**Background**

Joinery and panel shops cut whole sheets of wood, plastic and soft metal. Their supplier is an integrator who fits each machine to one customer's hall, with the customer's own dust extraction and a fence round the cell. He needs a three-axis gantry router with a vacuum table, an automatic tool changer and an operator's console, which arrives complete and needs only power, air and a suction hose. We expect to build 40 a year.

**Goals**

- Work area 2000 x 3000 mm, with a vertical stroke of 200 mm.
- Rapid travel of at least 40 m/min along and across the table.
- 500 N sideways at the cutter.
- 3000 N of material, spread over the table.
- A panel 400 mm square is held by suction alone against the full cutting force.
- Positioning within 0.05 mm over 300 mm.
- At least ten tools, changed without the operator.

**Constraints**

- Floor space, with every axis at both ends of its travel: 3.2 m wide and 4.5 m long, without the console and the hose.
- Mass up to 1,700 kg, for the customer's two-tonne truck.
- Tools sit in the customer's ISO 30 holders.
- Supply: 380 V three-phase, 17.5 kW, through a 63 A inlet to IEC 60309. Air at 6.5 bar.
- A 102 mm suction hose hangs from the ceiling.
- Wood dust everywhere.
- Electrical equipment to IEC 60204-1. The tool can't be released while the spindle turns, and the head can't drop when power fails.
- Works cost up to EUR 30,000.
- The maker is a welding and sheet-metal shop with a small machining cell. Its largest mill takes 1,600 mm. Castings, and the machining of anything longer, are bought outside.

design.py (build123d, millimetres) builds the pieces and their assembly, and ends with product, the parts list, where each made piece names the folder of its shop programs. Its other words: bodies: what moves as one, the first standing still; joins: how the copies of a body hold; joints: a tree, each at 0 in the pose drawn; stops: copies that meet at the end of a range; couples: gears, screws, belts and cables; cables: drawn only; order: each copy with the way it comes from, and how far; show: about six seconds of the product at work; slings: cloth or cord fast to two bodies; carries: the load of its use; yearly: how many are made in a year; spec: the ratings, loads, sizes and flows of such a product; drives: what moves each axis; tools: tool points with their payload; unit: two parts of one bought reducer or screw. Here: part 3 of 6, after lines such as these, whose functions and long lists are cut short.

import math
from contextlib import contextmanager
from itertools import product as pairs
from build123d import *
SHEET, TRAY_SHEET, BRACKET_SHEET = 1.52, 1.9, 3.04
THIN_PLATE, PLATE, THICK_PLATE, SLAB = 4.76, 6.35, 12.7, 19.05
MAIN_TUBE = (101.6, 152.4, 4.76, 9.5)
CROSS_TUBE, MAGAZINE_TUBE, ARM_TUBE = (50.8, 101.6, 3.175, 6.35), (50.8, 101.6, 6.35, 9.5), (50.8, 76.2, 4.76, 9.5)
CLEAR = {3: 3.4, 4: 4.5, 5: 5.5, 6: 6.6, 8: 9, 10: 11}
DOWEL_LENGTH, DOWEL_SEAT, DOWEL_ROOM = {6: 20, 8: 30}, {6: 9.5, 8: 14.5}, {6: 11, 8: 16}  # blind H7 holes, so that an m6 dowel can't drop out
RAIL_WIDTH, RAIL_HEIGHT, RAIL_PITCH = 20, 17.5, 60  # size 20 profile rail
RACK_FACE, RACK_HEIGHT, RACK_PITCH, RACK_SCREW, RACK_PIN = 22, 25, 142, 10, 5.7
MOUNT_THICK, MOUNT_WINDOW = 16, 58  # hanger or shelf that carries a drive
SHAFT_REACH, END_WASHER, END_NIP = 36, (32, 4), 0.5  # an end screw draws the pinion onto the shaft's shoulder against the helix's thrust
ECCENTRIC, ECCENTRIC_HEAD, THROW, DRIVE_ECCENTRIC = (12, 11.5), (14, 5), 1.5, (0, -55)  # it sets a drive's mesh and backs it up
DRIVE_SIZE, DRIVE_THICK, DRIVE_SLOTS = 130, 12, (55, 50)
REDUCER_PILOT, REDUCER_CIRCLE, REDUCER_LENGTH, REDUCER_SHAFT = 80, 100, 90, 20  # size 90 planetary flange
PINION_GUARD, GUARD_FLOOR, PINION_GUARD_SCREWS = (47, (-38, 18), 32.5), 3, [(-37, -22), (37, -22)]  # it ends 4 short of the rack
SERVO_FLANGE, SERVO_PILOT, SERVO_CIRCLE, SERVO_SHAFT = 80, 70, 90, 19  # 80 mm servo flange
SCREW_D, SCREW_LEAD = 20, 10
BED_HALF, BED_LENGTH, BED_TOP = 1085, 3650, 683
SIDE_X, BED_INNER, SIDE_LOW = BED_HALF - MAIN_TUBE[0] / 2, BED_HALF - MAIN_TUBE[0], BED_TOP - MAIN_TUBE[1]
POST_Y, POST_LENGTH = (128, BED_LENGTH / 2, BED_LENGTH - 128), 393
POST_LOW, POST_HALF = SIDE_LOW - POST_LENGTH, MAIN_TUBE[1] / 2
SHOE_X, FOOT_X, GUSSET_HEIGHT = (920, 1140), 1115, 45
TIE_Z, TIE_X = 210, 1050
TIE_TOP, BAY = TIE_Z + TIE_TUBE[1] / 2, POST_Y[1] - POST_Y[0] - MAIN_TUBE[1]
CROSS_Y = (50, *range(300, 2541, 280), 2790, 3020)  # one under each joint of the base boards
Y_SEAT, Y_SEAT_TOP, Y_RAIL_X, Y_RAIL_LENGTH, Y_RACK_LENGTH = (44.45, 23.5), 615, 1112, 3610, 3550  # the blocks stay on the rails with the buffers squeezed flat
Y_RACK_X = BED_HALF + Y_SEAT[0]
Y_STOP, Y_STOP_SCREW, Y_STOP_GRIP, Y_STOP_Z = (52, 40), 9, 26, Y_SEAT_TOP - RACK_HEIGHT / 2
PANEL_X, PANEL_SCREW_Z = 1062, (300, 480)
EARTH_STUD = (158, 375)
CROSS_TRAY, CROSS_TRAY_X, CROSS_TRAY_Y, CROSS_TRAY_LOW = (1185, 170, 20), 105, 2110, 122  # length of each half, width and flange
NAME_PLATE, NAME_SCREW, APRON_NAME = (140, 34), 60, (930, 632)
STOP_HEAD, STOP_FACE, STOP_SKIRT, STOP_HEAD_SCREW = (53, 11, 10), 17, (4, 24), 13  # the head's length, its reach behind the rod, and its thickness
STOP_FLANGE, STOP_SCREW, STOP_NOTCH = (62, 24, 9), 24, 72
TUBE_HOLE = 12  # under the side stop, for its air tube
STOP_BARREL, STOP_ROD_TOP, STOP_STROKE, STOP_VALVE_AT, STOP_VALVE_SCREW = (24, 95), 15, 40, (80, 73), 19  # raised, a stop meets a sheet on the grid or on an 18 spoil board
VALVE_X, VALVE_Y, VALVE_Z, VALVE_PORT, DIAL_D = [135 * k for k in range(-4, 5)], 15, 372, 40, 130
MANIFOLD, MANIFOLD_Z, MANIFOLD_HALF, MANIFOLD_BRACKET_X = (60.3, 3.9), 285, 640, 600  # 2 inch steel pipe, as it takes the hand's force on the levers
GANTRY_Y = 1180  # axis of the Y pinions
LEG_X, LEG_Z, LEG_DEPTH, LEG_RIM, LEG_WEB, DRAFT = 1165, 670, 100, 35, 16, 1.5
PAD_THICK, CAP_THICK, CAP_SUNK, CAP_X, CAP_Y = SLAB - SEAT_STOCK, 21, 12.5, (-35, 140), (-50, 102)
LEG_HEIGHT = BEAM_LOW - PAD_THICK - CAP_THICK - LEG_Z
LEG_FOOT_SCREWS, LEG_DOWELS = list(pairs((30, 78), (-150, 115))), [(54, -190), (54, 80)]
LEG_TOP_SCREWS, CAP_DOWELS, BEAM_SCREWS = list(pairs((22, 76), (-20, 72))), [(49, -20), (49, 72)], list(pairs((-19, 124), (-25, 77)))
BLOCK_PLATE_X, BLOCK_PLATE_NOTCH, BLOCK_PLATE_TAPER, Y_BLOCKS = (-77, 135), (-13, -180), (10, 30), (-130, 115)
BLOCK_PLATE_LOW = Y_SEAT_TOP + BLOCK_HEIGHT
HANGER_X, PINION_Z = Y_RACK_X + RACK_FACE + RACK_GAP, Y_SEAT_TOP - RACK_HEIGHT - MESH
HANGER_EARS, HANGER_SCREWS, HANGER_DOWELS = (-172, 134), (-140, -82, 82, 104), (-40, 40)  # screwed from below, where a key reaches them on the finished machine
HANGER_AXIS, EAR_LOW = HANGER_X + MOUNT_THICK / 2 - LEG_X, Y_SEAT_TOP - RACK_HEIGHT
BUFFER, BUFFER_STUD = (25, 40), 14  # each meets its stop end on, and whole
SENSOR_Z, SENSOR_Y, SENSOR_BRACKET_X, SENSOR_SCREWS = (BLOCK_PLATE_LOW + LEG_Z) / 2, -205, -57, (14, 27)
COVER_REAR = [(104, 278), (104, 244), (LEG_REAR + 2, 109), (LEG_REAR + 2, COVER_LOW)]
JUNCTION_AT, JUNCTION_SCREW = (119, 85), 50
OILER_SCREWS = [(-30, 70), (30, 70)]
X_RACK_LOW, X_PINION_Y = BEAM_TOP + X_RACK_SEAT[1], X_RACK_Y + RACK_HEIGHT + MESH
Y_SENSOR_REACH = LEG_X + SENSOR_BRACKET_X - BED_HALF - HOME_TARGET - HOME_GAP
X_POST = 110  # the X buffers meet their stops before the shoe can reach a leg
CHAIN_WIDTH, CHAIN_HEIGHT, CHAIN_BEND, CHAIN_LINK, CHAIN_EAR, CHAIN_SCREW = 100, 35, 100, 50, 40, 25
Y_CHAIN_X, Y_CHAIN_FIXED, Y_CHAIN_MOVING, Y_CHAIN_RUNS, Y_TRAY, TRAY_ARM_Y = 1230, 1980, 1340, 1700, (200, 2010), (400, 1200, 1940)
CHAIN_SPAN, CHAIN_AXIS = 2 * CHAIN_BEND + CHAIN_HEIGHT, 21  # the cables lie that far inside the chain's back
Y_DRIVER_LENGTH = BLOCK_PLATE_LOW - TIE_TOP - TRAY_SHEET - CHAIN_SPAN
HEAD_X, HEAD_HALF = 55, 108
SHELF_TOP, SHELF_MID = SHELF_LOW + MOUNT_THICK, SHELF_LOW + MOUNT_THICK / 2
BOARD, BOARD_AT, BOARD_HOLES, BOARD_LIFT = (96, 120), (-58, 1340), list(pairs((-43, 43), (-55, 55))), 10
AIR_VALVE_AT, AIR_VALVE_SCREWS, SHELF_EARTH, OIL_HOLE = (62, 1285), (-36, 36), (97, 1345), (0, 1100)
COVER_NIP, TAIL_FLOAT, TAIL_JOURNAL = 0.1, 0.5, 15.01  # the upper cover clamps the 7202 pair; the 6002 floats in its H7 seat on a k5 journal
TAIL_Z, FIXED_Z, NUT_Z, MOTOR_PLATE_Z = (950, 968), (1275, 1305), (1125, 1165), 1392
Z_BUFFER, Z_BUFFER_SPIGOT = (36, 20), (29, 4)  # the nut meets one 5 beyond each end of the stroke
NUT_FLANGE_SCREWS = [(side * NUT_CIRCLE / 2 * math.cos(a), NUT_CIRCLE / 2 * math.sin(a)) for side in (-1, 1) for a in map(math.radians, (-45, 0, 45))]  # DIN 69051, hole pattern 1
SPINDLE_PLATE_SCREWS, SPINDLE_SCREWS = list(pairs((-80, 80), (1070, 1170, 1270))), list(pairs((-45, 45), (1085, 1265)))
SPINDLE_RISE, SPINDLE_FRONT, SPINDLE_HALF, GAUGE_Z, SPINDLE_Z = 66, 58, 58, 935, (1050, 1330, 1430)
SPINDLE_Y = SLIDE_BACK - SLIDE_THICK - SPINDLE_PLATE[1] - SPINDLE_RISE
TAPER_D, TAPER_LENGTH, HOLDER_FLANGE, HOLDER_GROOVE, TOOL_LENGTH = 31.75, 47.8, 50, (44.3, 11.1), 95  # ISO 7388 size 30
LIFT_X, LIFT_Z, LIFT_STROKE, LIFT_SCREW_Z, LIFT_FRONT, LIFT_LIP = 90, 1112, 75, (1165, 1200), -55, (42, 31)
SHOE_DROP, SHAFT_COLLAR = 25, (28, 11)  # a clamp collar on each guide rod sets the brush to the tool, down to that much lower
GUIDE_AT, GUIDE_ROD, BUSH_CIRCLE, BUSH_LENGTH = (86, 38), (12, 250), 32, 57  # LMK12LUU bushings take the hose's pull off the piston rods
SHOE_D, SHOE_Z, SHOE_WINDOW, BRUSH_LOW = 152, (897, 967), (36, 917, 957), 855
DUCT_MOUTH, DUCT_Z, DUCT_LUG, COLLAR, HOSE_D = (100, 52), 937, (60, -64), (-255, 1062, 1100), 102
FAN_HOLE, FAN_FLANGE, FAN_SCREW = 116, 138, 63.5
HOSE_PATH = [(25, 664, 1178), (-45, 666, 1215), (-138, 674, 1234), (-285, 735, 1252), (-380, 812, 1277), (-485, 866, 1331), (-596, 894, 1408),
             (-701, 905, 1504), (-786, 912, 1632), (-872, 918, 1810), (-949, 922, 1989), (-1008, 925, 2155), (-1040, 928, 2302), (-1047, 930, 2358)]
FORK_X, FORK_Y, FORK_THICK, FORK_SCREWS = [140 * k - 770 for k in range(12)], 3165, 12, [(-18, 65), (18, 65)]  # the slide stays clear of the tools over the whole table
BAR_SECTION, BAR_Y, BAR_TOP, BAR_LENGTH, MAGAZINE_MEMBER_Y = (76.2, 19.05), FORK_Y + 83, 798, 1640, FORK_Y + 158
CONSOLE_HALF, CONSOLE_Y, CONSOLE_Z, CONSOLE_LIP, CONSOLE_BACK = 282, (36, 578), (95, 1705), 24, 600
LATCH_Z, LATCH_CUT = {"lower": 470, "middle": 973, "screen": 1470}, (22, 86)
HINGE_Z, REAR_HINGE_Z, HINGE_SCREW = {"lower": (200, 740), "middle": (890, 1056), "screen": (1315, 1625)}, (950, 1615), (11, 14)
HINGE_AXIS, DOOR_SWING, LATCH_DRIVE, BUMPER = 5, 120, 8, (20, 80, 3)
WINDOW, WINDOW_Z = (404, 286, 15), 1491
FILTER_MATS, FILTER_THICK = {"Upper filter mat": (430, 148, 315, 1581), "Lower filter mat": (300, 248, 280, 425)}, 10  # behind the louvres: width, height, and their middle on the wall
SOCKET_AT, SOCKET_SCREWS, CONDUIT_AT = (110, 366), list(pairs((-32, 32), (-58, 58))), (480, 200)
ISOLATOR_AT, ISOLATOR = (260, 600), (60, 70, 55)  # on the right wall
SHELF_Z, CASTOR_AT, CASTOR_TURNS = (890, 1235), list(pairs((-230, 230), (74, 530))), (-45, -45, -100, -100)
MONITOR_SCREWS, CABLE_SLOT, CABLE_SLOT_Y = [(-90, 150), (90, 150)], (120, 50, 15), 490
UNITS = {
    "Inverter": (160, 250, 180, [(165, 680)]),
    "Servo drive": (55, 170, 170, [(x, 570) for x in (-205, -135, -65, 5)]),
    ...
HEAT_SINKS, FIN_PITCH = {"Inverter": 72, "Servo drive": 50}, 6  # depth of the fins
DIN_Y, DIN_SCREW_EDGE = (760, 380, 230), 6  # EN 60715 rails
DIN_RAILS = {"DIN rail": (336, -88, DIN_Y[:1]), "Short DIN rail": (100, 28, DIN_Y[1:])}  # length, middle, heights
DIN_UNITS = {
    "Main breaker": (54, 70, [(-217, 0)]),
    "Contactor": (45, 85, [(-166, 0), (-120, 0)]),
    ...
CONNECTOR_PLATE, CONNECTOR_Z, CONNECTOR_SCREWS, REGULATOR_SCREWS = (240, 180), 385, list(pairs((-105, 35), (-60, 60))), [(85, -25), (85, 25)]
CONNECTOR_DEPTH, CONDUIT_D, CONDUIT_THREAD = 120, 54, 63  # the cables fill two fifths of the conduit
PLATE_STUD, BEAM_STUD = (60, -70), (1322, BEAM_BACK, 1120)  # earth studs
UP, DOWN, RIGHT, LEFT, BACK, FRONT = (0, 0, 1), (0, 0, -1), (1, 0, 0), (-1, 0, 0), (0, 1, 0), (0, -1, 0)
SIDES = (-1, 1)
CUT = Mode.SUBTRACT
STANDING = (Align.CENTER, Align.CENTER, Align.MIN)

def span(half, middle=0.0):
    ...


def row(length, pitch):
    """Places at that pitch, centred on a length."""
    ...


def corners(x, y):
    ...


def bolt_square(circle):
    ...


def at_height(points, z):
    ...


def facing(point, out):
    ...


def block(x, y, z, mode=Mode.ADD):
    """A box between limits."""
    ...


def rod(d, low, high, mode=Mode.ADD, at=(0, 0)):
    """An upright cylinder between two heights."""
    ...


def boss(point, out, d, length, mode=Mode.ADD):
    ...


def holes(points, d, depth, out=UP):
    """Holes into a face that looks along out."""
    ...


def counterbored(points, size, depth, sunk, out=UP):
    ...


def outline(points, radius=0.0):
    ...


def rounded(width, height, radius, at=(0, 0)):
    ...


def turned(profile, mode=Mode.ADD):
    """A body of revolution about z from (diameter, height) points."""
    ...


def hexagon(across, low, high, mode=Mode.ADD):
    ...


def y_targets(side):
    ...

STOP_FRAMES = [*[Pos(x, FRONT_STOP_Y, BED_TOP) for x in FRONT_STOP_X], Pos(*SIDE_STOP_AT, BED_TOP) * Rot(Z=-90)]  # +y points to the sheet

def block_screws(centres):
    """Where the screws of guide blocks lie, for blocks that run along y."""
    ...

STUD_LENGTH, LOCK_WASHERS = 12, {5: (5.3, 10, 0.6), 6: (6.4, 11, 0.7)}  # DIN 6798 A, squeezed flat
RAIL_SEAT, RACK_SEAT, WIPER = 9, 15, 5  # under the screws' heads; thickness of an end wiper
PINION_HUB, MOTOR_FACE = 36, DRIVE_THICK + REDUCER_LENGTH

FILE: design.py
def make_reducer():
    seat = DRIVE_THICK
    with BuildPart() as part:
        rod(REDUCER_PILOT - 0.04, seat - 5, MOTOR_FACE)
        extrude(Plane.XY.offset(seat) * rounded(90, 90, 8), 12)
        extrude(Plane.XY.offset(MOTOR_FACE) * rounded(SERVO_FLANGE + 2, SERVO_FLANGE + 2, 6), -32)
        turned([(0, 0), (25.06, 0), (25.06, 34), (62, 34), (62, 62), (35.06, 62), (35.06, MOTOR_FACE - 4), (SERVO_PILOT, MOTOR_FACE - 4), (SERVO_PILOT, MOTOR_FACE), (0, MOTOR_FACE)], CUT)
        holes(at_height(bolt_square(REDUCER_CIRCLE), seat), 6, 12, DOWN)
        holes(at_height(bolt_square(SERVO_CIRCLE), MOTOR_FACE), 6, 14)
    return part.part


def make_reducer_output():
    """Shaft with its key, journal and planet carrier."""
    with BuildPart() as part:
        turned([(0, -SHAFT_REACH), (REDUCER_SHAFT, -SHAFT_REACH), (REDUCER_SHAFT, 0), (25, 0), (25, 34.05), (58, 34.05), (58, 56), (10.2, 56), (10.2, 42), (0, 42)])
        block((0, 12.5), span(3), (-33, -3))
        holes([(0, 0, -SHAFT_REACH)], 6, 16, DOWN)  # DIN 332 DS centre
    return part.part


def make_reducer_input():
    """Sun pinion and keyed hub."""
    top = MOTOR_FACE - 5
    with BuildPart() as part:
        turned([(0, 42.1), (10, 42.1), (10, 57), (44, 57), (44, 61.95), (35, 61.95), (35, top), (SERVO_SHAFT, top), (SERVO_SHAFT, MOTOR_FACE - 35), (0, MOTOR_FACE - 35)])
        block((0, 12.3), span(3), (MOTOR_FACE - 35, top), CUT)
    return part.part


def make_servo(length):
    """Flange on z = 0; the plug box for power, brake and encoder looks to +y."""
    with BuildPart() as part:
        extrude(rounded(SERVO_FLANGE, SERVO_FLANGE, 6), 10)
        with BuildSketch():
            Rectangle(SERVO_FLANGE, SERVO_FLANGE)
            Rectangle(SERVO_FLANGE - 2, SERVO_FLANGE - 2, rotation=45, mode=Mode.INTERSECT)
        extrude(amount=length)
        rod(SERVO_PILOT - 0.04, -3, 0)
        block(span(14), (0, SERVO_FLANGE / 2 + 18), (length - 48, length - 12))
        turned([(0, -3), (SERVO_SHAFT + 0.06, -3), (SERVO_SHAFT + 0.06, 20), (42, 20), (42, 95), (0, 95)], CUT)
        holes(at_height(bolt_square(SERVO_CIRCLE), 10), CLEAR[6], 10)
    return part.part


def make_servo_rotor():
    with BuildPart() as part:
        turned([(0, -35), (SERVO_SHAFT, -35), (SERVO_SHAFT, 20.05), (41, 20.05), (41, 94.95), (0, 94.95)])
        block((0, 12), span(3), (-33, -8))
    return part.part


LOCKNUT_HEIGHT, SCREW_END, COUPLING_Z, COUPLING_SCREWS = 14, 1358, (1338, 1388), (1347, 1380)


def make_ball_screw():
    foot, shoulder, neck = TAIL_Z[1] - TAIL_FLOAT, FIXED_Z[1] - 22, FIXED_Z[1] + LOCKNUT_HEIGHT + 3
    with BuildPart() as part:
        turned([(0, foot - 11), (TAIL_JOURNAL, foot - 11), (TAIL_JOURNAL, foot), (SCREW_D, foot), (SCREW_D, shoulder), (15, shoulder), (15, neck), (12, neck), (12, SCREW_END), (0, SCREW_END)])
        block((0, 7.2), span(2), (COUPLING_Z[0] + 2, SCREW_END - 2))
    return part.part


def make_ball_nut():
    """Its flange stands on z = 0."""
    with BuildPart() as part:
        turned([(SCREW_D + 0.1, -42), (35.96, -42), (35.96, 0), (58, 0), (58, 10), (SCREW_D + 0.1, 10)])
        block(span(30), span(22), (-42, 10), Mode.INTERSECT)
        holes(at_height(NUT_FLANGE_SCREWS, 10), CLEAR[6], 10)
    return part.part


def make_z_buffer():
    """It stands on z = 0, with its spigot below."""
    (d, height), (spigot, length) = Z_BUFFER, Z_BUFFER_SPIGOT
    with BuildPart() as part:
        turned([(SCREW_D + 2, -length), (spigot + 0.08, -length), (spigot + 0.08, 0), (d, 0), (d, height), (SCREW_D + 2, height)])
    return part.part


def make_locknut():
    with BuildPart() as part:
        hexagon(22, 6, LOCKNUT_HEIGHT)
        rod(21, 0, 6)
        rod(15, 0, LOCKNUT_HEIGHT, CUT)
    return part.part


def make_coupling():
    low, high = COUPLING_Z
    with BuildPart() as part:
        turned([(12, low), (40, low), (40, low + 19), (34, low + 19), (34, high - 19), (40, high - 19), (40, high), (SERVO_SHAFT, high), (SERVO_SHAFT, high - 20), (12, high - 20)])
        block((0, 7.8), span(2), (low, high), CUT)
        block((0, 12.3), span(3), (high - 20, high), CUT)
        holes([(0, -20, z) for z in COUPLING_SCREWS], 6, 20, FRONT)
    return part.part


def make_spindle():
    """Square body with stator, release cylinder and fan."""
    low, body, top = SPINDLE_Z
    with BuildPart() as part:
        extrude(Plane.XY.offset(low) * rounded(2 * SPINDLE_HALF, SPINDLE_RISE + SPINDLE_FRONT, 4, (0, (SPINDLE_RISE - SPINDLE_FRONT) / 2)), body - low)
        extrude(Plane.XY.offset(body) * rounded(2 * SPINDLE_HALF - 6, 2 * SPINDLE_FRONT - 6, 14), top - body)
        block(span(SPINDLE_HALF - 6), (-SPINDLE_FRONT, 1.5 - SPINDLE_FRONT), (low + 72, low + 90), CUT)
        block((0, SPINDLE_HALF + 38), span(24), (top - 60, top - 15))
        turned([(0, low), (50.06, low), (50.06, low + 30), (66, low + 30), (66, low + 230), (35.06, low + 230), (35.06, body - 10), (0, body - 10)], CUT)
        holes([(x, SPINDLE_RISE, z) for x, z in SPINDLE_SCREWS], 8, 18, BACK)
    return part.part


def make_spindle_nose():
    with BuildPart() as part:
        turned([(50.06, GAUGE_Z + 3), (80, GAUGE_Z + 3), (96, GAUGE_Z + 14), (96, SPINDLE_Z[0]), (50.06, SPINDLE_Z[0])])
    return part.part


TAPER = [(TAPER_D, 0), (TAPER_D - TAPER_LENGTH * 7 / 24, TAPER_LENGTH)]


def make_spindle_shaft():
    """With the rotor, the ISO30 socket and the drawbar's gripper; its origin lies on the gauge line."""
    low, body, _ = (z - GAUGE_Z for z in SPINDLE_Z)
    with BuildPart() as part:
        turned([*TAPER[::-1], (50, 0), (50, low + 30.05), (65, low + 30.05), (65, low + 229.95), (35, low + 229.95), (35, body - 12), (0, body - 12), (0, 74), (13.2, 74), (13.2, 67.1), (12.2, 66.6), (12.2, 62), (TAPER[1][0], 58)])
    return part.part

def make_tool_holder():
    """With pull stud and ER32 collet nut; its origin lies on the gauge line."""
    root, depth = HOLDER_GROOVE
    stud = [(13, TAPER_LENGTH), (13, 53), (9, 55), (9, 65), (13, 67), (13, 70), (10, 72), (0, 72)]
    flange = [(40, -19.1), (HOLDER_FLANGE, -19.1), (HOLDER_FLANGE, -depth - 2), (root, -depth - 2), (root, 2 - depth), (HOLDER_FLANGE, 2 - depth), (HOLDER_FLANGE, -3.2), (TAPER_D, -3.2)]
    with BuildPart() as part:
        turned([(0, -30), (8, -30), (8, -60), (42, -60), (50, -55), (50, -37), (40, -37), *flange, *TAPER, *stud])
    return part.part


def make_cutter():
    with BuildPart() as part:
        rod(8, -TOOL_LENGTH, -30)
        for side in SIDES:
            block((side * 1, side * 4), (0, side * 4), (-TOOL_LENGTH, 25 - TOOL_LENGTH), CUT)
    return part.part


def make_fork():
    root, mid = HOLDER_GROOVE[0], FORK_THICK / 2
    with BuildPart() as part:
        extrude(outline([(-33, -20), (33, -20), (36, 30), (30, 80), (-30, 80), (-36, 30)], 5), FORK_THICK)
        rod(root + 0.1, 0, FORK_THICK, CUT)
        extrude(outline([(-root / 2 + 0.5, 0), (-root / 2 + 0.5, -8), (-root / 2 - 3, -20), (root / 2 + 3, -20), (root / 2 - 0.5, -8), (root / 2 - 0.5, 0)]), FORK_THICK, mode=CUT)
        for z in ((0, mid - 2), (mid + 2, FORK_THICK)):
            rod(HOLDER_FLANGE + 0.6, *z, CUT)
            block(span(HOLDER_FLANGE / 2 + 0.3), (-20, 0), z, CUT)
        holes(at_height(FORK_SCREWS, FORK_THICK), CLEAR[6], FORK_THICK)
    return part.part


def make_tool_setter():
    with BuildPart() as part:
        turned([(6, 0), (50, 0), (50, 10), (40, 14), (40, 42), (20, 42), (20, 52), (0, 52), (0, 14), (6, 14)])
    return part.part


CYLINDER_LENGTH, ROD_END = LIFT_STROKE + SHOE_DROP + 50, SHOE_Z[1] - 10 - LIFT_Z - THIN_PLATE


def make_lift_cylinder():
    """ISO 6432, bore 16; its shoulder stands on z = 0."""
    with BuildPart() as part:
        turned([(6.06, -16), (16, -16), (16, 0), (20, 0), (20, CYLINDER_LENGTH), (0, CYLINDER_LENGTH), (0, 14 + SHOE_DROP + LIFT_STROKE), (16.06, 14 + SHOE_DROP + LIFT_STROKE), (16.06, 3), (6.06, 3)])
        for z in (14, CYLINDER_LENGTH - 12):
            boss((0, -9, z), FRONT, 11, 16)
    return part.part


def make_lift_piston():
    with BuildPart() as part:
        turned([(0, ROD_END), (6, ROD_END), (6, 3 + SHOE_DROP), (16, 3 + SHOE_DROP), (16, 13 + SHOE_DROP), (0, 13 + SHOE_DROP)])
    return part.part


def make_guide_bush():
    """LMK12LUU, standing on its flange."""
    with BuildPart() as part:
        extrude(rounded(32, 32, 4), 6)
        rod(21, 0, BUSH_LENGTH)
        rod(GUIDE_ROD[0] + 0.04, 0, BUSH_LENGTH, CUT)
        holes(at_height(bolt_square(BUSH_CIRCLE), 6), CLEAR[4], 6)
    return part.part


def make_guide_rod():
    d, length = GUIDE_ROD
    with BuildPart() as part:
        turned([(8, 0), (d, 0), (d, length - 1), (d - 2, length), (0, length), (0, 16), (8, 16)])
        for side in SIDES:
            block((side * 5, side * d), span(d), (20, 30), CUT)
    return part.part


def make_shaft_collar():
    d, height = SHAFT_COLLAR
    with BuildPart() as part:  # its own screw isn't drawn
        rod(d, 0, height)
        rod(GUIDE_ROD[0], 0, height, CUT)
        block((0, d), span(0.6), (0, height), CUT)
    return part.part


def make_stop_cylinder():
    """Its flange stands on z = 0; the rod is hexagonal, so that the head can't turn."""
    (length, width, thick), (d, depth) = STOP_FLANGE, STOP_BARREL
    with BuildPart() as part:
        extrude(rounded(length, width, 2), thick)
        rod(d - 0.2, -depth, 0)
        rod(20.06, 10 - depth, 20 + STOP_STROKE - depth, CUT)
        hexagon(10.06, 10 - depth, thick, CUT)
        counterbored([(x, 0, thick) for x in span(STOP_SCREW)], 5, thick, 5.5)
    return part.part


def make_stop_piston():
    """With its rod and end plate."""
    low = 10 - STOP_BARREL[1]
    with BuildPart() as part:
        rod(20, low, low + 10)
        hexagon(10, low, STOP_ROD_TOP)
        block(span(STOP_HEAD_SCREW + 5), span(8), (STOP_ROD_TOP - 5, STOP_ROD_TOP))
        holes([(x, 0, STOP_ROD_TOP) for x in span(STOP_HEAD_SCREW)], 4, 5)
    return part.part


def make_stop_valve():
    with BuildPart() as part:
        block(span(STOP_VALVE_SCREW + 6), span(9), (0, 6))
        block(span(11), span(9), (6, 60))
        holes([(x, 0, 6) for x in span(STOP_VALVE_SCREW)], CLEAR[4], 6)
    return part.part


def make_brush():
    top, r = SHOE_Z[0] + 11, SHOE_D / 2
    tufts = [((r + 4 - 1.5 * (k % 2)) * math.cos(k * math.tau / 96), (r + 4 - 1.5 * (k % 2)) * math.sin(k * math.tau / 96)) for k in range(96)]
    with BuildPart() as part:
        extrude(Plane.XY.offset(BRUSH_LOW) * outline(tufts), top - BRUSH_LOW)
        rod(SHOE_D + 0.1, BRUSH_LOW, top, CUT)
    return part.part


def make_dust_hose():
    """The length that hangs below the ceiling duct, with a wire rib every 22."""
    start = Vector(HEAD_X, SPINDLE_Y + COLLAR[0], COLLAR[1])
    cuff = Vector(0, 0, COLLAR[2] - COLLAR[1])
    path = Edge.make_spline([cuff, *(Vector(p) - start for p in HOSE_PATH)], [Vector(UP), (Vector(HOSE_PATH[-1]) - Vector(HOSE_PATH[-2])).normalized()], scale=False)
    count, planes = 2 * round(path.length / 22), [Plane((0, 0, 0), BACK, UP)]
    for k in range(count + 1):
        way, last = path % (k / count), planes[-1].x_dir
        planes.append(Plane(path @ (k / count), (last - way * last.dot(way)).normalized(), way))
    outer = [p * Wire.make_circle(HOSE_D / 2 + (6 if k and k % 2 == 0 else 2)) for k, p in enumerate(planes)]
    inner = [p * Wire.make_circle(HOSE_D / 2) for p in planes[:2] + planes[3::2]]
    walls = [Face.make_surface_from_curves(a.edge(), b.edge()) for rings in (outer, inner) for a, b in zip(rings, rings[1:])]
    with BuildPart() as part:
        add(Solid(Shell(walls + [Face(outer[end], [inner[end]]) for end in (0, -1)])), clean=False)
    return part.part


def make_hose_clip():
    with BuildPart() as part:
        rod(HOSE_D + 6, 0, 12)
        block((-HOSE_D / 2 - 12, -HOSE_D / 2), span(12), (0, 12))
        rod(HOSE_D + 4, 0, 12, CUT)
    return part.part


def make_chain(runs, moving, width=CHAIN_WIDTH, screw=CHAIN_SCREW):
    """Fixed end at the origin, bend toward -x, moving end at x = moving."""
    bend, half, wall = (moving - runs) / 2, width / 2, 6
    low, high = CHAIN_HEIGHT / 2, CHAIN_SPAN - CHAIN_HEIGHT / 2
    with BuildLine() as line:
        Line((-CHAIN_EAR / 2, low), (bend, low))
        ThreePointArc((bend, low), (bend - CHAIN_BEND, CHAIN_SPAN / 2), (bend, high))
        Line((bend, high), (moving - CHAIN_EAR / 2, high))
    path = line.wire()
    count = round(path.length / CHAIN_LINK)
    links = [Location(path @ s, math.degrees(math.atan2((path % s).Y, (path % s).X))) for s in ((k + 0.5) / count for k in range(count))]
    bar = Face.make_rect(14, 3)
    with BuildSketch() as cheek:
        trace(line.edges(), CHAIN_HEIGHT)
    with BuildPart() as part:
        for y in (half, wall - half):
            extrude(Plane.XZ.offset(-y) * cheek.sketch, wall, dir=FRONT)
        for x, z in ((0, 0), (moving, CHAIN_SPAN - 8)):
            block((x - CHAIN_EAR / 2 - 10, x + CHAIN_EAR / 2 - 5), span(half), (z, z + 8))
            holes([(x, y, z + 8) for y in span(screw)], CLEAR[6], 8)
        bars = [Plane.XZ.offset(wall - half) * (link * Pos(0, side * (low - 2)) * bar) for link in links[1:-1] for side in SIDES]
        extrude(Sketch(bars), width - 2 * wall, dir=FRONT, clean=False)
    return part.part


def make_buffer():
    with BuildPart() as part:
        turned([(0, -BUFFER_STUD), (8, -BUFFER_STUD), (8, 0), (BUFFER[0], 0), (BUFFER[0], BUFFER[1] - 2), (BUFFER[0] - 4, BUFFER[1]), (0, BUFFER[1])])
    return part.part


def make_buffer_post():
    with BuildPart() as part:
        hexagon(17, 0, X_POST)
        rod(8, -BUFFER_STUD, 0)
        holes([(0, 0, X_POST)], 8, BUFFER_STUD + 4)
    return part.part


SHORT_SENSOR, LONG_SENSOR = 38, 80


def make_sensor(length):
    """Its sensing face lies on z = 0."""
    with BuildPart() as part:
        rod(12, 0, length)
    return part.part


PAD_HEIGHT, STUD_TOP = 14, 160


def make_foot():
    with BuildPart() as part:
        turned([(0, PAD_HEIGHT), (126, PAD_HEIGHT), (126, 22), (70, 26), (34, 46), (20, 46), (20, STUD_TOP), (0, STUD_TOP)])
        hexagon(22, 46, 56)
        holes([(x, 0, 26) for x in span(50)], 11, 26 - PAD_HEIGHT)
    return part.part


def make_foot_pad():
    with BuildPart() as part:
        turned([(0, 0), (124, 0), (128, 3), (128, PAD_HEIGHT), (0, PAD_HEIGHT)])
    return part.part


VALVE_NECK, LEVER_SEAT, VALVE_SHOULDER, G1 = 56, 76, -36, (33.25, 2.309)


def stem_lug(angle, outer, mode):
    """The stem's stop lug, or the quadrant that it runs in."""
    revolve(Rot(Y=-15) * outline([(5, -VALVE_NECK), (outer, -VALVE_NECK), (outer, 4 - VALVE_NECK), (5, 4 - VALVE_NECK)]), Axis.Y, angle, mode=mode)


def make_valve():
    """Its origin lies on the ball; the stem points to -y."""
    foot = VALVE_SHOULDER - 18
    with BuildPart() as part:
        turned([(26, foot), (G1[0], foot), (G1[0], VALVE_SHOULDER), (VALVE_PORT, VALVE_SHOULDER), (58, -30), (58, 30), (VALVE_PORT, 36), (VALVE_PORT, 60), (26, 60)])
        boss((0, -20, 0), FRONT, 22, VALVE_NECK - 20)
        Sphere(22.05, mode=CUT)
        boss((0, 0, 0), FRONT, 12.1, VALVE_NECK, CUT)
        stem_lug(120, 9.2, CUT)
    return part.part


def make_valve_ball():
    with BuildPart() as part:
        Sphere(22)
        boss((0, 0, 0), FRONT, 12, LEVER_SEAT)
        block(span(4), (-LEVER_SEAT - 4, -LEVER_SEAT), span(4))
        boss((0, -LEVER_SEAT - 4, 0), FRONT, 8, 6)
        stem_lug(30, 9, Mode.ADD)
        boss((-22, 0, 0), RIGHT, 26, 44, CUT)
    return part.part


def make_valve_lever():
    crank = [(-12, 0), (16, 0), (28, -12), (118, -12), (118, -16), (26, -16), (14, -4), (-12, -4)]
    with BuildPart() as part:
        extrude(Pos(0, -LEVER_SEAT) * outline(crank), 11, both=True)
        extrude(Plane.XZ * rounded(130, 22, 9, (53, 0)), 2 * LEVER_SEAT, mode=Mode.INTERSECT)
        block(span(4.02), (-2 * LEVER_SEAT, 0), span(4.02), CUT)
    return part.part


def make_valve_socket():
    """Its mouth lies on z = 0."""
    with BuildPart() as part:
        turned([(30, -36), (VALVE_PORT, -36), (VALVE_PORT, 0), (G1[0], 0), (G1[0], -22), (30, -22)])
    return part.part


def make_pipe_cap():
    """The pipe ends at z = 0."""
    with BuildPart() as part:
        turned([(0, 0), (MANIFOLD[0] + 0.1, 0), (MANIFOLD[0] + 0.1, -33), (70, -33), (70, 5), (0, 5)])
    return part.part


def make_pipe_elbow():
    """The pipe ends at x = 0; the hose tail points to +y."""
    with BuildPart() as part:
        boss((-33, 0, 0), RIGHT, 70, 108)
        boss((36, 0, 0), BACK, 63, 75)
        boss((-33, 0, 0), RIGHT, MANIFOLD[0] + 0.1, 33, CUT)
        boss((0, 0, 0), RIGHT, 54, 68, CUT)
        boss((36, 0, 0), BACK, 52, 75, CUT)
    return part.part


BLOWER_INLET = (-125, -330, 110)


def make_blower():
    with BuildPart() as part:
        boss((0, -70, 255), BACK, 460, 130)
        fillet(part.edges().filter_by(GeomType.CIRCLE), 45)
        boss((0, 60, 255), BACK, 230, 340)
        block(span(55), (170, 290), (350, 425))
        block(span(190), (-40, 380), (0, 12))
        block(span(60), (60, 340), (12, 160))
        for x in span(125):
            boss((x, -40, 70), BACK, 124, 420)
        boss((BLOWER_INLET[0], -300, BLOWER_INLET[2]), BACK, 170, 270)
        boss(BLOWER_INLET, BACK, 63, 30)
    return part.part


def make_connector_box():
    (left, low), _, _, (right, high) = CONNECTOR_SCREWS
    with BuildPart() as part:
        extrude(rounded(right - left + 16, high - low + 30, 5, ((left + right) / 2, 0)), 4)
        extrude(rounded(right - left - 18, high - low + 30, 8, ((left + right) / 2, 0)), CONNECTOR_DEPTH)
        holes(at_height(CONNECTOR_SCREWS, 4), CLEAR[5], 4)
    return part.part


def make_junction_box():
    with BuildPart() as part:
        extrude(rounded(28, 2 * JUNCTION_SCREW + 14, 5), 5)
        extrude(rounded(28, 2 * JUNCTION_SCREW - 14, 3), 24)
        holes([(0, y, 5) for y in span(JUNCTION_SCREW)], CLEAR[4], 5)
    return part.part


def make_air_regulator():
    x = REGULATOR_SCREWS[0][0]
    with BuildPart() as part:
        block((x - 10, x + 55), span(35), (0, 4))
        block((x + 12, x + 55), span(22), (4, 50))
        boss((x + 33, -100, 27), BACK, 36, 160)
        holes(at_height(REGULATOR_SCREWS, 4), CLEAR[5], 4)
    return part.part


def make_air_valves():
    with BuildPart() as part:
        block(span(42), span(14), (0, 6))
        block(span(28), span(14), (6, 20))
        for x in (-19, 0, 19):
            block(span(8.5, x), span(14), (20, 85))
        holes([(x, 0, 6) for x in AIR_VALVE_SCREWS], CLEAR[4], 6)
    return part.part


def make_oiler():
    """Its back lies on z = 0, with y up."""
    with BuildPart() as part:
        block(span(40), (0, 80), (0, 2))
        block(span(38), (-45, 50), (2, 70))
        boss((0, 50, 40), BACK, 12, 40)
        boss((0, 90, 40), BACK, 36, 12)
        holes(at_height(OILER_SCREWS, 2), 4, 2)
    return part.part


def make_board_spacer():
    with BuildPart() as part:
        hexagon(5.5, 0, BOARD_LIFT)
        rod(3, -6, 0)
        holes([(0, 0, BOARD_LIFT)], 3, 7)
    return part.part


def make_filter_fan():
    """The wall's outer face lies on z = 0."""
    with BuildPart() as part:
        extrude(rounded(FAN_FLANGE, FAN_FLANGE, 6), 3)
        extrude(Plane.XY.offset(-26) * rounded(FAN_HOLE - 1, FAN_HOLE - 1, 8), 37)
        rod(108, -26, 9, CUT)
        with BuildSketch(Plane.XY.offset(9)):
            for radius in range(53, 20, -7):
                Circle(radius)
                Circle(radius - 5, mode=CUT)
            with PolarLocations(0, 4, 0, 180):
                Rectangle(FAN_HOLE, 2.5, mode=CUT)
        extrude(amount=2, mode=CUT)
        rod(40, -24, 9)
        with BuildSketch(Plane.XY.offset(-14)):
            with PolarLocations(34, 7):
                Rectangle(34, 16, rotation=20)
        extrude(amount=3)
        holes(at_height(corners(FAN_SCREW, FAN_SCREW), 3), 4, 3)
    return part.part


def barrel(face):
    """The threaded barrel of a 22 mm panel unit."""
    return [(0, -18), (22, -18), (22, face)]


def make_stop_button():
    with BuildPart() as part:
        turned([*barrel(1), (29, 1), (29, 12), (20, 12), (20, 19), (40, 21), (40, 30), (32, 35), (0, 36)])
    return part.part


def make_start_button():
    with BuildPart() as part:
        turned([*barrel(0), (29, 0), (29, 10), (23, 10), (23, 13), (0, 14)])
    return part.part


def make_signal_lamp():
    with BuildPart() as part:
        turned([*barrel(0), (29, 0), (29, 8), (24, 14), (0, 16)])
    return part.part


def make_contact_block():
    with BuildPart() as part:
        block(span(15), span(20), (-46, 0))
        holes([(0, 0, 0)], 22, 19)
    return part.part


def make_isolator_handle():
    with BuildPart() as part:
        turned([*barrel(0), (56, 0), (56, 16), (0, 16)])
        extrude(rounded(66, 66, 4), 5)
        extrude(rounded(14, 56, 5), 34)
        boss((-7, 18, 25), RIGHT, 8, 14, CUT)  # for a padlock
    return part.part


def make_isolator():
    width, height, depth = ISOLATOR
    with BuildPart() as part:
        block(span(width / 2), span(height / 2), (-depth, 0))
        holes([(0, 0, 0)], 22, 19)
    return part.part


CASTOR_TRAIL, CASTOR_WHEEL, CASTOR_STEM = 24, 60, 18


def make_castor():
    top, axle = CONSOLE_Z[0], CASTOR_WHEEL / 2
    with BuildPart() as part:
        turned([(0, top - 22), (50, top - 22), (50, top - 8), (26, top - 6), (26, top), (10, top), (10, top + CASTOR_STEM), (0, top + CASTOR_STEM)])
        extrude(Plane.YZ * outline([(-24, top - 22), (24, top - 22), (9 - CASTOR_TRAIL, axle - 9), (-9 - CASTOR_TRAIL, axle - 9), (-36, top - 40)], 3), 16, both=True)
        block(span(12.1), span(60), (0, top - 28), CUT)
        block(span(12), (-62, -20), (top - 30, top - 27))
        boss((-19, -CASTOR_TRAIL, axle), RIGHT, 8, 38)
    return part.part


def make_castor_wheel():
    with BuildPart() as part:
        boss((-12, -CASTOR_TRAIL, CASTOR_WHEEL / 2), RIGHT, CASTOR_WHEEL, 24)
        fillet(part.edges().filter_by(GeomType.CIRCLE), 4)
        boss((-12, -CASTOR_TRAIL, CASTOR_WHEEL / 2), RIGHT, 8.06, 24, CUT)
    return part.part


def hinge_leaf(side):
    """The pin runs along y; the wall's leaf lies toward +x. The two heels meet when the door is wide open."""
    half = math.radians(DOOR_SWING / 2)
    outer, middle = [(-21, 14), (7, 14)], [(-7, 14)]  # knuckles: start and length
    own, other, reach, width = (outer, middle, 14, 16) if side > 0 else (middle, outer, 12, 12)
    heel = (side * reach * math.sin(half), HINGE_AXIS + reach * math.cos(half))
    with BuildPart() as part:
        extrude(rounded(15.5, 42, 1, (side * 8.75, 0)), 3)
        extrude(Plane.XZ * outline([(0, HINGE_AXIS), heel, (side * 16.5, 3), (side * 1, 3)][::-side]), width / 2, both=True)
        for y, length in own:
            boss((0, y, HINGE_AXIS), BACK, 9, length)
        for y, length in other:
            boss((0, y, HINGE_AXIS), BACK, 9.4, length, CUT)
        boss((0, -21, HINGE_AXIS), BACK, 4 if side > 0 else 4.06, 42, Mode.ADD if side > 0 else CUT)
        holes([(side * HINGE_SCREW[0], y, 3) for y in span(HINGE_SCREW[1])], 4, 3)
    return part.part


def make_hinge():
    return hinge_leaf(1)


def make_hinge_leaf():
    return hinge_leaf(-1)


def make_door_bumper():
    with BuildPart() as part:
        extrude(rounded(*BUMPER[:2], 1), BUMPER[2])
    return part.part


LATCH_SHAFT, LATCH_DEPTH = (0, -25), 29


def latch_lug(angle, outer, top, mode):
    """The handle's stop lug, or the quadrant that it runs in."""
    revolve(Pos(LATCH_SHAFT) * Rot(Z=15) * (Plane.XZ * outline([(5, -2), (outer, -2), (outer, top), (5, top)])), Axis((*LATCH_SHAFT, 0), DOWN), angle, mode=mode)


def make_latch():
    width, height = LATCH_CUT
    with BuildPart() as part:
        extrude(rounded(29, 98, 3), 3)
        extrude(rounded(width - 0.2, height - 0.2, 2), -14)
        for side in SIDES:
            extrude(Plane.YZ * outline([(side * (height / 2 - 1), -SHEET), (side * (height / 2 + 0.5), -SHEET), (side * (height / 2 - 1), -9)]), 5, both=True)
        rod(17, 0.05 - LATCH_DEPTH, 0, at=LATCH_SHAFT)
        rod(12.06, -LATCH_DEPTH, 3, CUT, LATCH_SHAFT)
        latch_lug(120, 9.2, 3, CUT)
    return part.part


def make_latch_handle():
    with BuildPart() as part:
        extrude(Plane.XY.offset(9) * rounded(19, 78, 9, (0, -8)), -5.95)
        rod(12, -LATCH_DEPTH, 4, at=LATCH_SHAFT)
        latch_lug(30, 9, 4, Mode.ADD)
        block(span(LATCH_DRIVE / 2), span(LATCH_DRIVE / 2, LATCH_SHAFT[1]), (-LATCH_DEPTH - 2.8, -LATCH_DEPTH))
        holes([(*LATCH_SHAFT, -LATCH_DEPTH - 2.8)], 6, 12, DOWN)
    return part.part


def make_filter_mat(name):
    """The wall's inner face lies on z = 0."""
    width, height, _, _ = FILTER_MATS[name]
    with BuildPart() as part:
        extrude(rounded(width, height, 5), FILTER_THICK)
    return part.part


def make_grommet():
    """The shelf's top lies on z = 0."""
    grown = lambda by: rounded(CABLE_SLOT[0] + 2 * by, CABLE_SLOT[1] + 2 * by, CABLE_SLOT[2] + by)
    with BuildPart() as part:
        extrude(grown(4), 2.5)
        extrude(grown(0), -SHEET)
        extrude(Plane.XY.offset(-SHEET) * grown(0.8), -2.5)
        extrude(grown(-2.5), 5, both=True, mode=CUT)
    return part.part


def make_tube_grommet():
    """The side member's underside lies on z = 0."""
    wall, lip = MAIN_TUBE[2], TUBE_HOLE + 1.6
    with BuildPart() as part:
        turned([(7, -2), (18, -2), (18, 0), (TUBE_HOLE, 0), (TUBE_HOLE, wall), (lip, wall), (TUBE_HOLE - 1, wall + 3), (7, wall + 3)])
    return part.part


def make_mains_socket():
    """y up, z out of the wall."""
    with BuildPart() as part:
        extrude(rounded(80, 130, 6), 3)
        extrude(Plane.YZ * outline([(-50, 0), (50, 0), (50, 38), (42, 62), (-36, 62), (-36, 42), (-50, 42)], 4), 37, both=True)
        holes(at_height(SOCKET_SCREWS, 3), 4, 3)
    return part.part


def make_socket_lid():
    with BuildPart() as part:
        extrude(Plane.YZ * outline([(-12, 62), (38, 62), (33, 78), (-12, 88)], 2), 30, both=True)
    return part.part


def make_antenna():
    with BuildPart() as part:
        turned([(0, -10), (12, -10), (12, 0), (20, 0), (20, 20), (16, 22), (16, 45), (19, 46), (19, 68), (14, 72), (0, 72)])
    return part.part


def make_conduit_gland():
    with BuildPart() as part:
        hexagon(70, 0, 10)
        rod(CONDUIT_THREAD, -14, 35)
        rod(CONDUIT_D + 0.2, -14, 35, CUT)
    return part.part


def make_gland_nut():
    with BuildPart() as part:
        hexagon(75, 0, 7)
        rod(CONDUIT_THREAD, 0, 7, CUT)
    return part.part


def make_monitor():
    """Standing on its shelf."""
    middle = WINDOW_Z - SHELF_Z[1]
    with BuildPart() as part:
        extrude(Plane.XZ.offset(-6) * rounded(470, 304, 4, (0, middle)), -36)
        block(span(30), (42, 70), (10, middle))
        extrude(rounded(220, 170, 20, (0, 127)), 10)
        holes(at_height(MONITOR_SCREWS, 10), CLEAR[5], 10)
    return part.part


def make_computer():
    with BuildPart() as part:
        extrude(rounded(290, 240, 6), 95)
        for x in range(-120, 0, 12):
            block((x, x + 5), (-120, -117), (20, 75), CUT)
    return part.part


def make_keyboard():
    with BuildPart() as part:
        extrude(rounded(400, 135, 6), 16)
        for y in range(-50, 50, 21):
            block(span(190), (y, y + 17), (16, 22))
    return part.part


def make_unit(name):
    """A cabinet unit with its two lugs, its terminal rows and, on a drive, its heat sink; y up."""
    width, height, depth, _ = UNITS[name]
    with BuildPart() as part:
        block(span(width / 2), span(height / 2), (0, depth))
        if name in HEAT_SINKS:
            with Locations((0, 0, 5)), GridLocations(FIN_PITCH, 0, width // FIN_PITCH - 1, 1):
                Box(FIN_PITCH - 1.5, height, HEAT_SINKS[name] - 5, align=STANDING, mode=CUT)
        block(span(12), span(height / 2 + 14), (0, 2))
        for side in SIDES:
            block(span(width / 2 - 6), span(7, side * (height / 2 - 12)), (depth, depth + 10))
        holes([(0, y, 2) for y in span(height / 2 + 7)], 4, 2)
    return part.part


def make_din_rail(name):
    half = DIN_RAILS[name][0] / 2
    with BuildPart() as part:
        extrude(Plane.YZ * outline([(-13.5, 0), (13.5, 0), (13.5, 6.5), (17.5, 6.5), (17.5, 7.5), (12.5, 7.5), (12.5, 1), (-12.5, 1), (-12.5, 7.5), (-17.5, 7.5), (-17.5, 6.5), (-13.5, 6.5)]), half, both=True)
        holes([(x, 0, 1) for x in span(half - DIN_SCREW_EDGE)], 4, 1)
    return part.part


def make_din_unit(name):
    width, depth, _ = DIN_UNITS[name]
    with BuildPart() as part:
        block(span(width / 2), span(42), (3, depth - 18))
        block(span(width / 2), span(22), (3, depth))
        extrude(Plane.YZ * outline([(-19, 3), (19, 3), (17, 6.5), (17.55, 6.5), (17.55, 7.5), (-17.55, 7.5), (-17.55, 6.5), (-17, 6.5)]), width, both=True, mode=CUT)
    return part.part


# ================================================================ where the pieces go, in the order of assembly

# Every machine screw and nut on the gantry and the head goes in with medium thread locker
places, bodies, joins, step_lists = {}, {"frame": []}, [], [[]]
HERE = Location()


def turn(frame, way):
    return [round(c, 4) + 0.0 for c in (frame * Location(Vector(way))).position - frame.position]


def point(frame, spot):
    return [round(c, 3) + 0.0 for c in (frame * Location(Vector(spot))).position]


def copy(name, body, *spots):
    """Copies of a piece on a body; gives their names."""
    first = len(places.setdefault(name, []))
    places[name] += spots
    names = [f"{name}-{first + k + 1}" for k in range(len(spots))]
    bodies.setdefault(body, []).extend(names)
    return names


def step(names, way=None, travel=60, **words):
    step_lists[-1].append({"put": list(names), **({"from": list(way), "travel": travel} if way else {}), **words})
    return names


def put(name, body, spots, way=None, travel=60, join=None):
    """One step of the order. join: the kind of join and the copies that it is made to."""
    names = step(copy(name, body, *(spots if isinstance(spots, list) else [spots])), way, travel)
    if join:
        joins.extend([new, old, join[0]] for new in names for old in join[1:])
    return names if isinstance(spots, list) else names[0]


def fasten(name, body, points, out, frame=HERE, travel=None, then=()):
    """Screws, nuts or washers that bear at the points and come in against out; then: their further way out."""
    length = float(name.rpartition("x")[2]) if "screw" in name else 20
    if then:
        return step(copy(name, body, *[frame * facing(p, out) for p in points]), path=[turn(frame, Vector(out) * (length + 2)), *then])
    return put(name, body, [frame * facing(p, out) for p in points], turn(frame, out), travel or length + 2)


@contextmanager
def group(name, way=None, travel=60, **words):
    """What is put inside is built on the bench first."""
    step_lists.append([])
    yield
    steps = step_lists.pop()
    step_lists[-1].append({"group": name, "steps": steps})
    step(["@" + name], way, travel, **words)


def spot(origin, x, z):
    return Location(Plane(origin, x, z))


def flip(side):
    """Turns a piece of the right side round to the left."""
    return Rot(Z=0 if side > 0 else 180)


def fit_rail(name, body, frame, length):
    """Pressed against its seat's shoulder while the screws are tightened; the left Z rail is set from the right one."""
    put(name, body, frame, turn(frame, UP))
    fasten("Cap screw M5x16", body, [(0, y, RAIL_SEAT) for y in row(length, RAIL_PITCH)], UP, frame, 26)


def fit_blocks(body, frame, length, stations):
    """Run on from the rail's +y end."""
    for y in sorted(stations):
        step(copy("Guide block", body, frame * Pos(0, y)) + copy("Block seal", body, frame * Pos(0, y)), turn(frame, BACK), length / 2 - y + 100)


def fit_rack(name, body, frame, length):
    rack = put(name, body, frame, turn(frame, UP))
    fasten("Cap screw M6x25", body, [(0, y, RACK_SEAT) for y in row(length, RACK_PITCH)], UP, frame, 34)
    return rack


def press_dowels(name, body, frame, points, way, seat):
    """points: their lower ends."""
    put(name, body, [frame * Pos(p) for p in points], turn(frame, way), 40, ("press", seat))


def fit_eccentric(body, frame):
    put("Eccentric bush", body, frame, turn(frame, UP), 20)
    fasten("Cap screw M6x30", body, [(0, 0, ECCENTRIC_HEAD[1])], UP, frame)


def fit_name_plate(body, frame):
    put("Name plate", body, frame, turn(frame, UP))
    fasten("Tapping screw 3.5x9.5", body, [(x, 0, SHEET) for x in span(NAME_SCREW)], UP, frame)


def fit_fan(body, frame):
    put("Filter fan", body, frame, turn(frame, UP))
    fasten("Tapping screw 3.5x9.5", body, at_height(corners(FAN_SCREW, FAN_SCREW), 3), UP, frame)


def fit_button(name, body, frame):
    """frame lies on the sheet's outer face."""
    if name == "Stop button":
        put("Stop collar", body, frame, turn(frame, UP))
    put(name, body, frame, turn(frame, UP))
    put("Contact block", body, frame * Pos(0, 0, -SHEET), turn(frame, DOWN), 22)


def fit_earth_stud(body, frame, sheet):
    """Capped during coating. The ring lugs under the nut aren't drawn"""
    put("Earth stud", body, frame, turn(frame, UP), 20, ("weld", sheet))
    fasten("Lock washer M6", body, [(0, 0, 1)], UP, frame)
    fasten("Nut M6", body, [(0, 0, 1 + LOCK_WASHERS[6][2])], UP, frame)


def fit_sensor(name, body, frame, near, far, way=UP, travel=60):
    """An inductive switch between two nuts, which bear at near and far from its face."""
    put(name, body, frame, turn(frame, way), travel)
    fasten("Thin nut M12x1", body, [(0, 0, near)], DOWN, frame, near + 1)
    fasten("Thin nut M12x1", body, [(0, 0, far)], UP, frame, (SHORT_SENSOR if "Short" in name else LONG_SENSOR) - far + 1)


def weld_bed():
    middle = BED_TOP - MAIN_TUBE[1] / 2
    members = {-1: put("Left side member", "frame", Pos(-SIDE_X, 0, middle))}
    crosses = put("Cross member", "frame", [Pos(0, y, BED_TOP - CROSS_TUBE[1] / 2) for y in CROSS_Y], UP, 200, ("weld", members[-1]))
    crosses.append(put("Magazine member", "frame", Pos(0, MAGAZINE_MEMBER_Y, BED_TOP - CROSS_TUBE[1] / 2), UP, 200, ("weld", members[-1])))
    members[1] = put("Right side member", "frame", Pos(SIDE_X, 0, middle), RIGHT, 100, ("weld", *crosses))
    posts, ties = {}, {}
    for side in SIDES:
        out, x = (side, 0, 0), side * SIDE_X
        put("Tube cap", "frame", spot((x, BED_LENGTH, middle), RIGHT, BACK), BACK, join=("weld", members[side]))
        for name in ("Left Y seat end", "Y rail seat", "Right Y seat end"):
            put(name, "frame", Pos(side * Y_RAIL_X, BED_LENGTH / 2, Y_SEAT_TOP) * flip(side), out, join=("weld", members[side]))
        for y in POST_Y:
            post = posts[side, y] = put("Front post" if y == POST_Y[0] else "Post", "frame", Pos(x, y, POST_LOW), out, 200, ("weld", members[side]))
            shoe = Pos(side * FOOT_X, y, POST_LOW - THICK_PLATE) * flip(side)
            plate = put("Foot plate", "frame", shoe, out, 260, ("weld", post))
            put("Foot gusset", "frame", [shoe * spot((0, v, 0), RIGHT, FRONT) for v in (-POST_HALF, POST_HALF + PLATE)], out, 260, ("weld", post, plate))
        for near, far in zip(POST_Y, POST_Y[1:]):
            ties[side, near] = put("Side tie", "frame", Pos(side * TIE_X, (near + far) / 2, TIE_Z) * Rot(Z=90), out, 150, ("weld", posts[side, near], posts[side, far]))
    for y in POST_Y[:2]:  # the rear stays open for the blower
        ties[y] = put("Cross tie", "frame", Pos(0, y, TIE_Z), UP, 150, ("weld", posts[-1, y], posts[1, y]))
    trays = []
    for side in SIDES:
        trays.append(put("Cross tray", "frame", Pos(CROSS_TRAY_X, CROSS_TRAY_Y, CROSS_TRAY_LOW) * flip(side), DOWN, join=("weld", ties[side, POST_Y[1]], *trays)))
    put("Stop bracket", "frame", STOP_FRAMES[:2], FRONT, join=("weld", crosses[0]))
    for y in TRAY_ARM_Y:
        put("Tray arm", "frame", Pos(Y_CHAIN_X, y, TIE_Z), RIGHT, join=("weld", ties[1, POST_Y[y > POST_Y[1]]]))
    brackets = put("Manifold bracket", "frame", [spot((x, VALVE_Y, MANIFOLD_Z), BACK, RIGHT) for x in (-MANIFOLD_BRACKET_X - PLATE, MANIFOLD_BRACKET_X)], FRONT, 200, ("weld", ties[POST_Y[0]]))
    axis = Pos(0, VALVE_Y, MANIFOLD_Z)
    pipe = put("Manifold", "frame", axis, LEFT, 1900, ("weld", *brackets))
    put("Pipe cap", "frame", axis * facing((-MANIFOLD_HALF, 0, 0), LEFT), LEFT, join=("weld", pipe))
    put("Pipe elbow", "frame", axis * Pos(MANIFOLD_HALF), RIGHT, join=("weld", pipe))
    put("Valve socket", "frame", [Pos(x, VALVE_Y, VALVE_Z + VALVE_SHOULDER) for x in VALVE_X], UP, join=("weld", pipe))
    plate = put("Connector plate", "frame", CONNECTOR, LEFT, join=("weld", posts[-1, POST_Y[1]]))
    fit_earth_stud("frame", CONNECTOR * Pos(*PLATE_STUD, PLATE), plate)
    for side in SIDES:
        fit_earth_stud("frame", facing((side * BED_HALF, *EARTH_STUD), (side, 0, 0)), posts[side, POST_Y[0]])


CONNECTOR = spot((-BED_HALF, POST_Y[1], CONNECTOR_Z), FRONT, LEFT)

def fit_bed():
    feet = [(side * FOOT_X, y) for side in SIDES for y in POST_Y]
    for k, (x, y) in enumerate(feet):
        with group(f"foot {k + 1}", DOWN, 40):
            step(copy("Levelling foot", "frame", Pos(x, y)) + copy("Foot pad", "frame", Pos(x, y)))
            put("Nut M20", "frame", facing((x, y, POST_LOW - THICK_PLATE), DOWN), UP, 60)
    for side in SIDES:
        out = (side, 0, 0)
        step(copy("Nut M20", "frame", *[Pos(side * FOOT_X, y, POST_LOW) for y in POST_Y]), path=[[0, 0, 50], [side * 250, 0, 0]])
        for y in POST_Y[:2]:
            put("Side panel", "frame", Pos(side * SIDE_X, y + POST_HALF + BAY / 2, TIE_TOP + 1) * flip(side), (-side, 0, 0), 300)
            fasten("Button screw M5x10", "frame", [(side * SIDE_X, y + POST_HALF + SHEET, z) for z in PANEL_SCREW_Z], BACK, then=[[-side * 300, 0, 0], [0, 150, 0]])
            fasten("Button screw M5x10", "frame", [(side * SIDE_X, y + POST_HALF + BAY - SHEET, z) for z in PANEL_SCREW_Z], FRONT, then=[[-side * 300, 0, 0], [0, -150, 0]])
        rail = Pos(side * Y_RAIL_X, BED_LENGTH / 2, Y_SEAT_TOP)
        fit_rail("Y rail", "frame", rail, Y_RAIL_LENGTH)
        fit_blocks("gantry", rail, Y_RAIL_LENGTH, [GANTRY_Y + y - BED_LENGTH / 2 for y in Y_BLOCKS])
        fit_rack("Y rack", "frame", spot((side * Y_RACK_X, BED_LENGTH / 2, Y_SEAT_TOP - RACK_SCREW), DOWN, out), Y_RACK_LENGTH)
        for y in (Y_STOP[1] / 2, BED_LENGTH - Y_STOP[1] / 2):
            stop = spot((side * Y_RACK_X, y, Y_STOP_Z), BACK, out)
            put("Y stop", "frame", stop, out)
            fasten("Cap screw M8x40", "frame", [(x, 0, Y_STOP_GRIP) for x in span(Y_STOP_SCREW)], UP, stop, 70)
        fasten("Cap screw M6x10", "frame", [(side * BED_HALF, y, SENSOR_Z) for y in y_targets(side)], out)
    plate = CONNECTOR * Pos(0, 0, PLATE)
    put("Connector box", "frame", plate, LEFT)
    put("Air regulator", "frame", plate, LEFT)
    fasten("Button screw M5x10", "frame", at_height(CONNECTOR_SCREWS + REGULATOR_SCREWS, 4), UP, plate)
    valve = plate * Pos(STOP_VALVE_AT)
    put("Stop valve", "frame", valve, LEFT)
    fasten("Cap screw M4x12", "frame", [(x, 0, 6) for x in span(STOP_VALVE_SCREW)], UP, valve)


def leg_frame(side):
    """It isn't turned for the left leg, so x points to the right on both sides."""
    return Pos(side * LEG_X, GANTRY_Y, LEG_Z)


def mirror_x(side, points, z):
    return [(side * x, y, z) for x, y in points]


def fit_y_switch(bracket):
    put("Sensor bracket", "gantry", bracket, turn(bracket, FRONT), 100)
    fasten("Button screw M4x10", "gantry", [(x, -BRACKET_SHEET, 0) for x in SENSOR_SCREWS], FRONT, bracket)
    fit_sensor("Short home switch", "gantry", bracket * facing((-Y_SENSOR_REACH, SENSOR_Y - BLOCK_PLATE_NOTCH[1], 0), RIGHT), Y_SENSOR_REACH, Y_SENSOR_REACH + BRACKET_SHEET, DOWN)


def fit_legs():
    low = BLOCK_PLATE_LOW - LEG_Z
    for side, hand in zip(SIDES, ("Left", "Right")):
        leg, along_hanger = leg_frame(side), lambda ys, z: [(side * HANGER_AXIS, y, z) for y in ys]
        with group(f"{hand.lower()} leg", path=[[0, 0, 2], [side * 200, 0, 0]]):
            hanger = put("Drive hanger", "gantry", drive_frame(side) * (HERE if side > 0 else Pos(0, 0, -MOUNT_THICK) * Rot(Y=180)))
            press_dowels("Dowel", "gantry", leg, along_hanger(HANGER_DOWELS, low - DOWEL_SEAT[8]), UP, hanger)
            plate = put(f"{hand} block plate", "gantry", leg, UP)
            fasten("Cap screw M8x70", "gantry", along_hanger(HANGER_SCREWS, EAR_LOW - LEG_Z), DOWN, leg)
            fit_pinion_guard("gantry", drive_frame(side))
            for ear, way in zip(along_hanger(HANGER_EARS, Y_STOP_Z - LEG_Z), (FRONT, BACK)):
                put("Buffer", "gantry", leg * facing(ear, way), way, 20)
            if side > 0:
                put("Y chain driver", "gantry", Pos(Y_CHAIN_X, Y_CHAIN_MOVING, BLOCK_PLATE_LOW - Y_DRIVER_LENGTH) * Rot(Z=90), DOWN)
                fasten("Cap screw M6x30", "gantry", [(x, Y_CHAIN_MOVING, LEG_Z - 7) for x in span(CHAIN_SCREW, Y_CHAIN_X)], UP, travel=40)
            junction = leg * Pos(side * JUNCTION_AT[0], JUNCTION_AT[1])
            put("Junction box", "gantry", junction, UP)
            fasten("Cap screw M4x12", "gantry", [(0, y, 5) for y in span(JUNCTION_SCREW)], UP, junction)
            press_dowels("Dowel", "gantry", leg, mirror_x(side, LEG_DOWELS, -DOWEL_SEAT[8]), UP, plate)
            put(f"{hand} leg", "gantry", leg, UP)
            fasten("Cap screw M10x40", "gantry", mirror_x(side, LEG_FOOT_SCREWS, low), DOWN, leg)
            with group(f"{hand.lower()} cap", UP):
                cap = put("Leg cap", "gantry", leg * Pos(0, sum(CAP_Y) / 2, LEG_HEIGHT) * flip(side) * Pos(0, -sum(CAP_Y) / 2))
                press_dowels("Dowel", "gantry", leg, mirror_x(side, CAP_DOWELS, LEG_HEIGHT + DOWEL_SEAT[8] - DOWEL_LENGTH[8]), DOWN, cap)
            fasten("Cap screw M10x25", "gantry", mirror_x(side, LEG_TOP_SCREWS, LEG_HEIGHT + CAP_THICK - CAP_SUNK), UP, leg, 40)
            fit_y_switch(leg * Pos(side * SENSOR_BRACKET_X, BLOCK_PLATE_NOTCH[1], low / 2) * Rot(Y=0 if side > 0 else 180))
            if side < 0:
                fit_y_switch(leg * Pos(-SENSOR_BRACKET_X, COVER_REAR[-1][0], low / 2) * flip(side))
        fasten("Cap screw M5x20", "gantry", mirror_x(side, block_screws([(Y_RAIL_X - LEG_X, y) for y in Y_BLOCKS]), -10), UP, leg, 32)


def drive_frame(side):
    """Of the Y drive on that side, or of the X drive for 0."""
    if side:
        return spot((side * (HANGER_X + MOUNT_THICK), GANTRY_Y, PINION_Z), (0, side, 0), (side, 0, 0))
    return spot((HEAD_X, X_PINION_Y, SHELF_TOP), LEFT, UP)


def fit_pinion_guard(body, frame):
    floor = frame * Pos(0, 0, -MOUNT_THICK - PINION_GUARD[2])
    put("Pinion guard", body, floor, turn(frame, DOWN))
    fasten("Cap screw M5x40", body, at_height(PINION_GUARD_SCREWS, 5.5), DOWN, floor, 48)
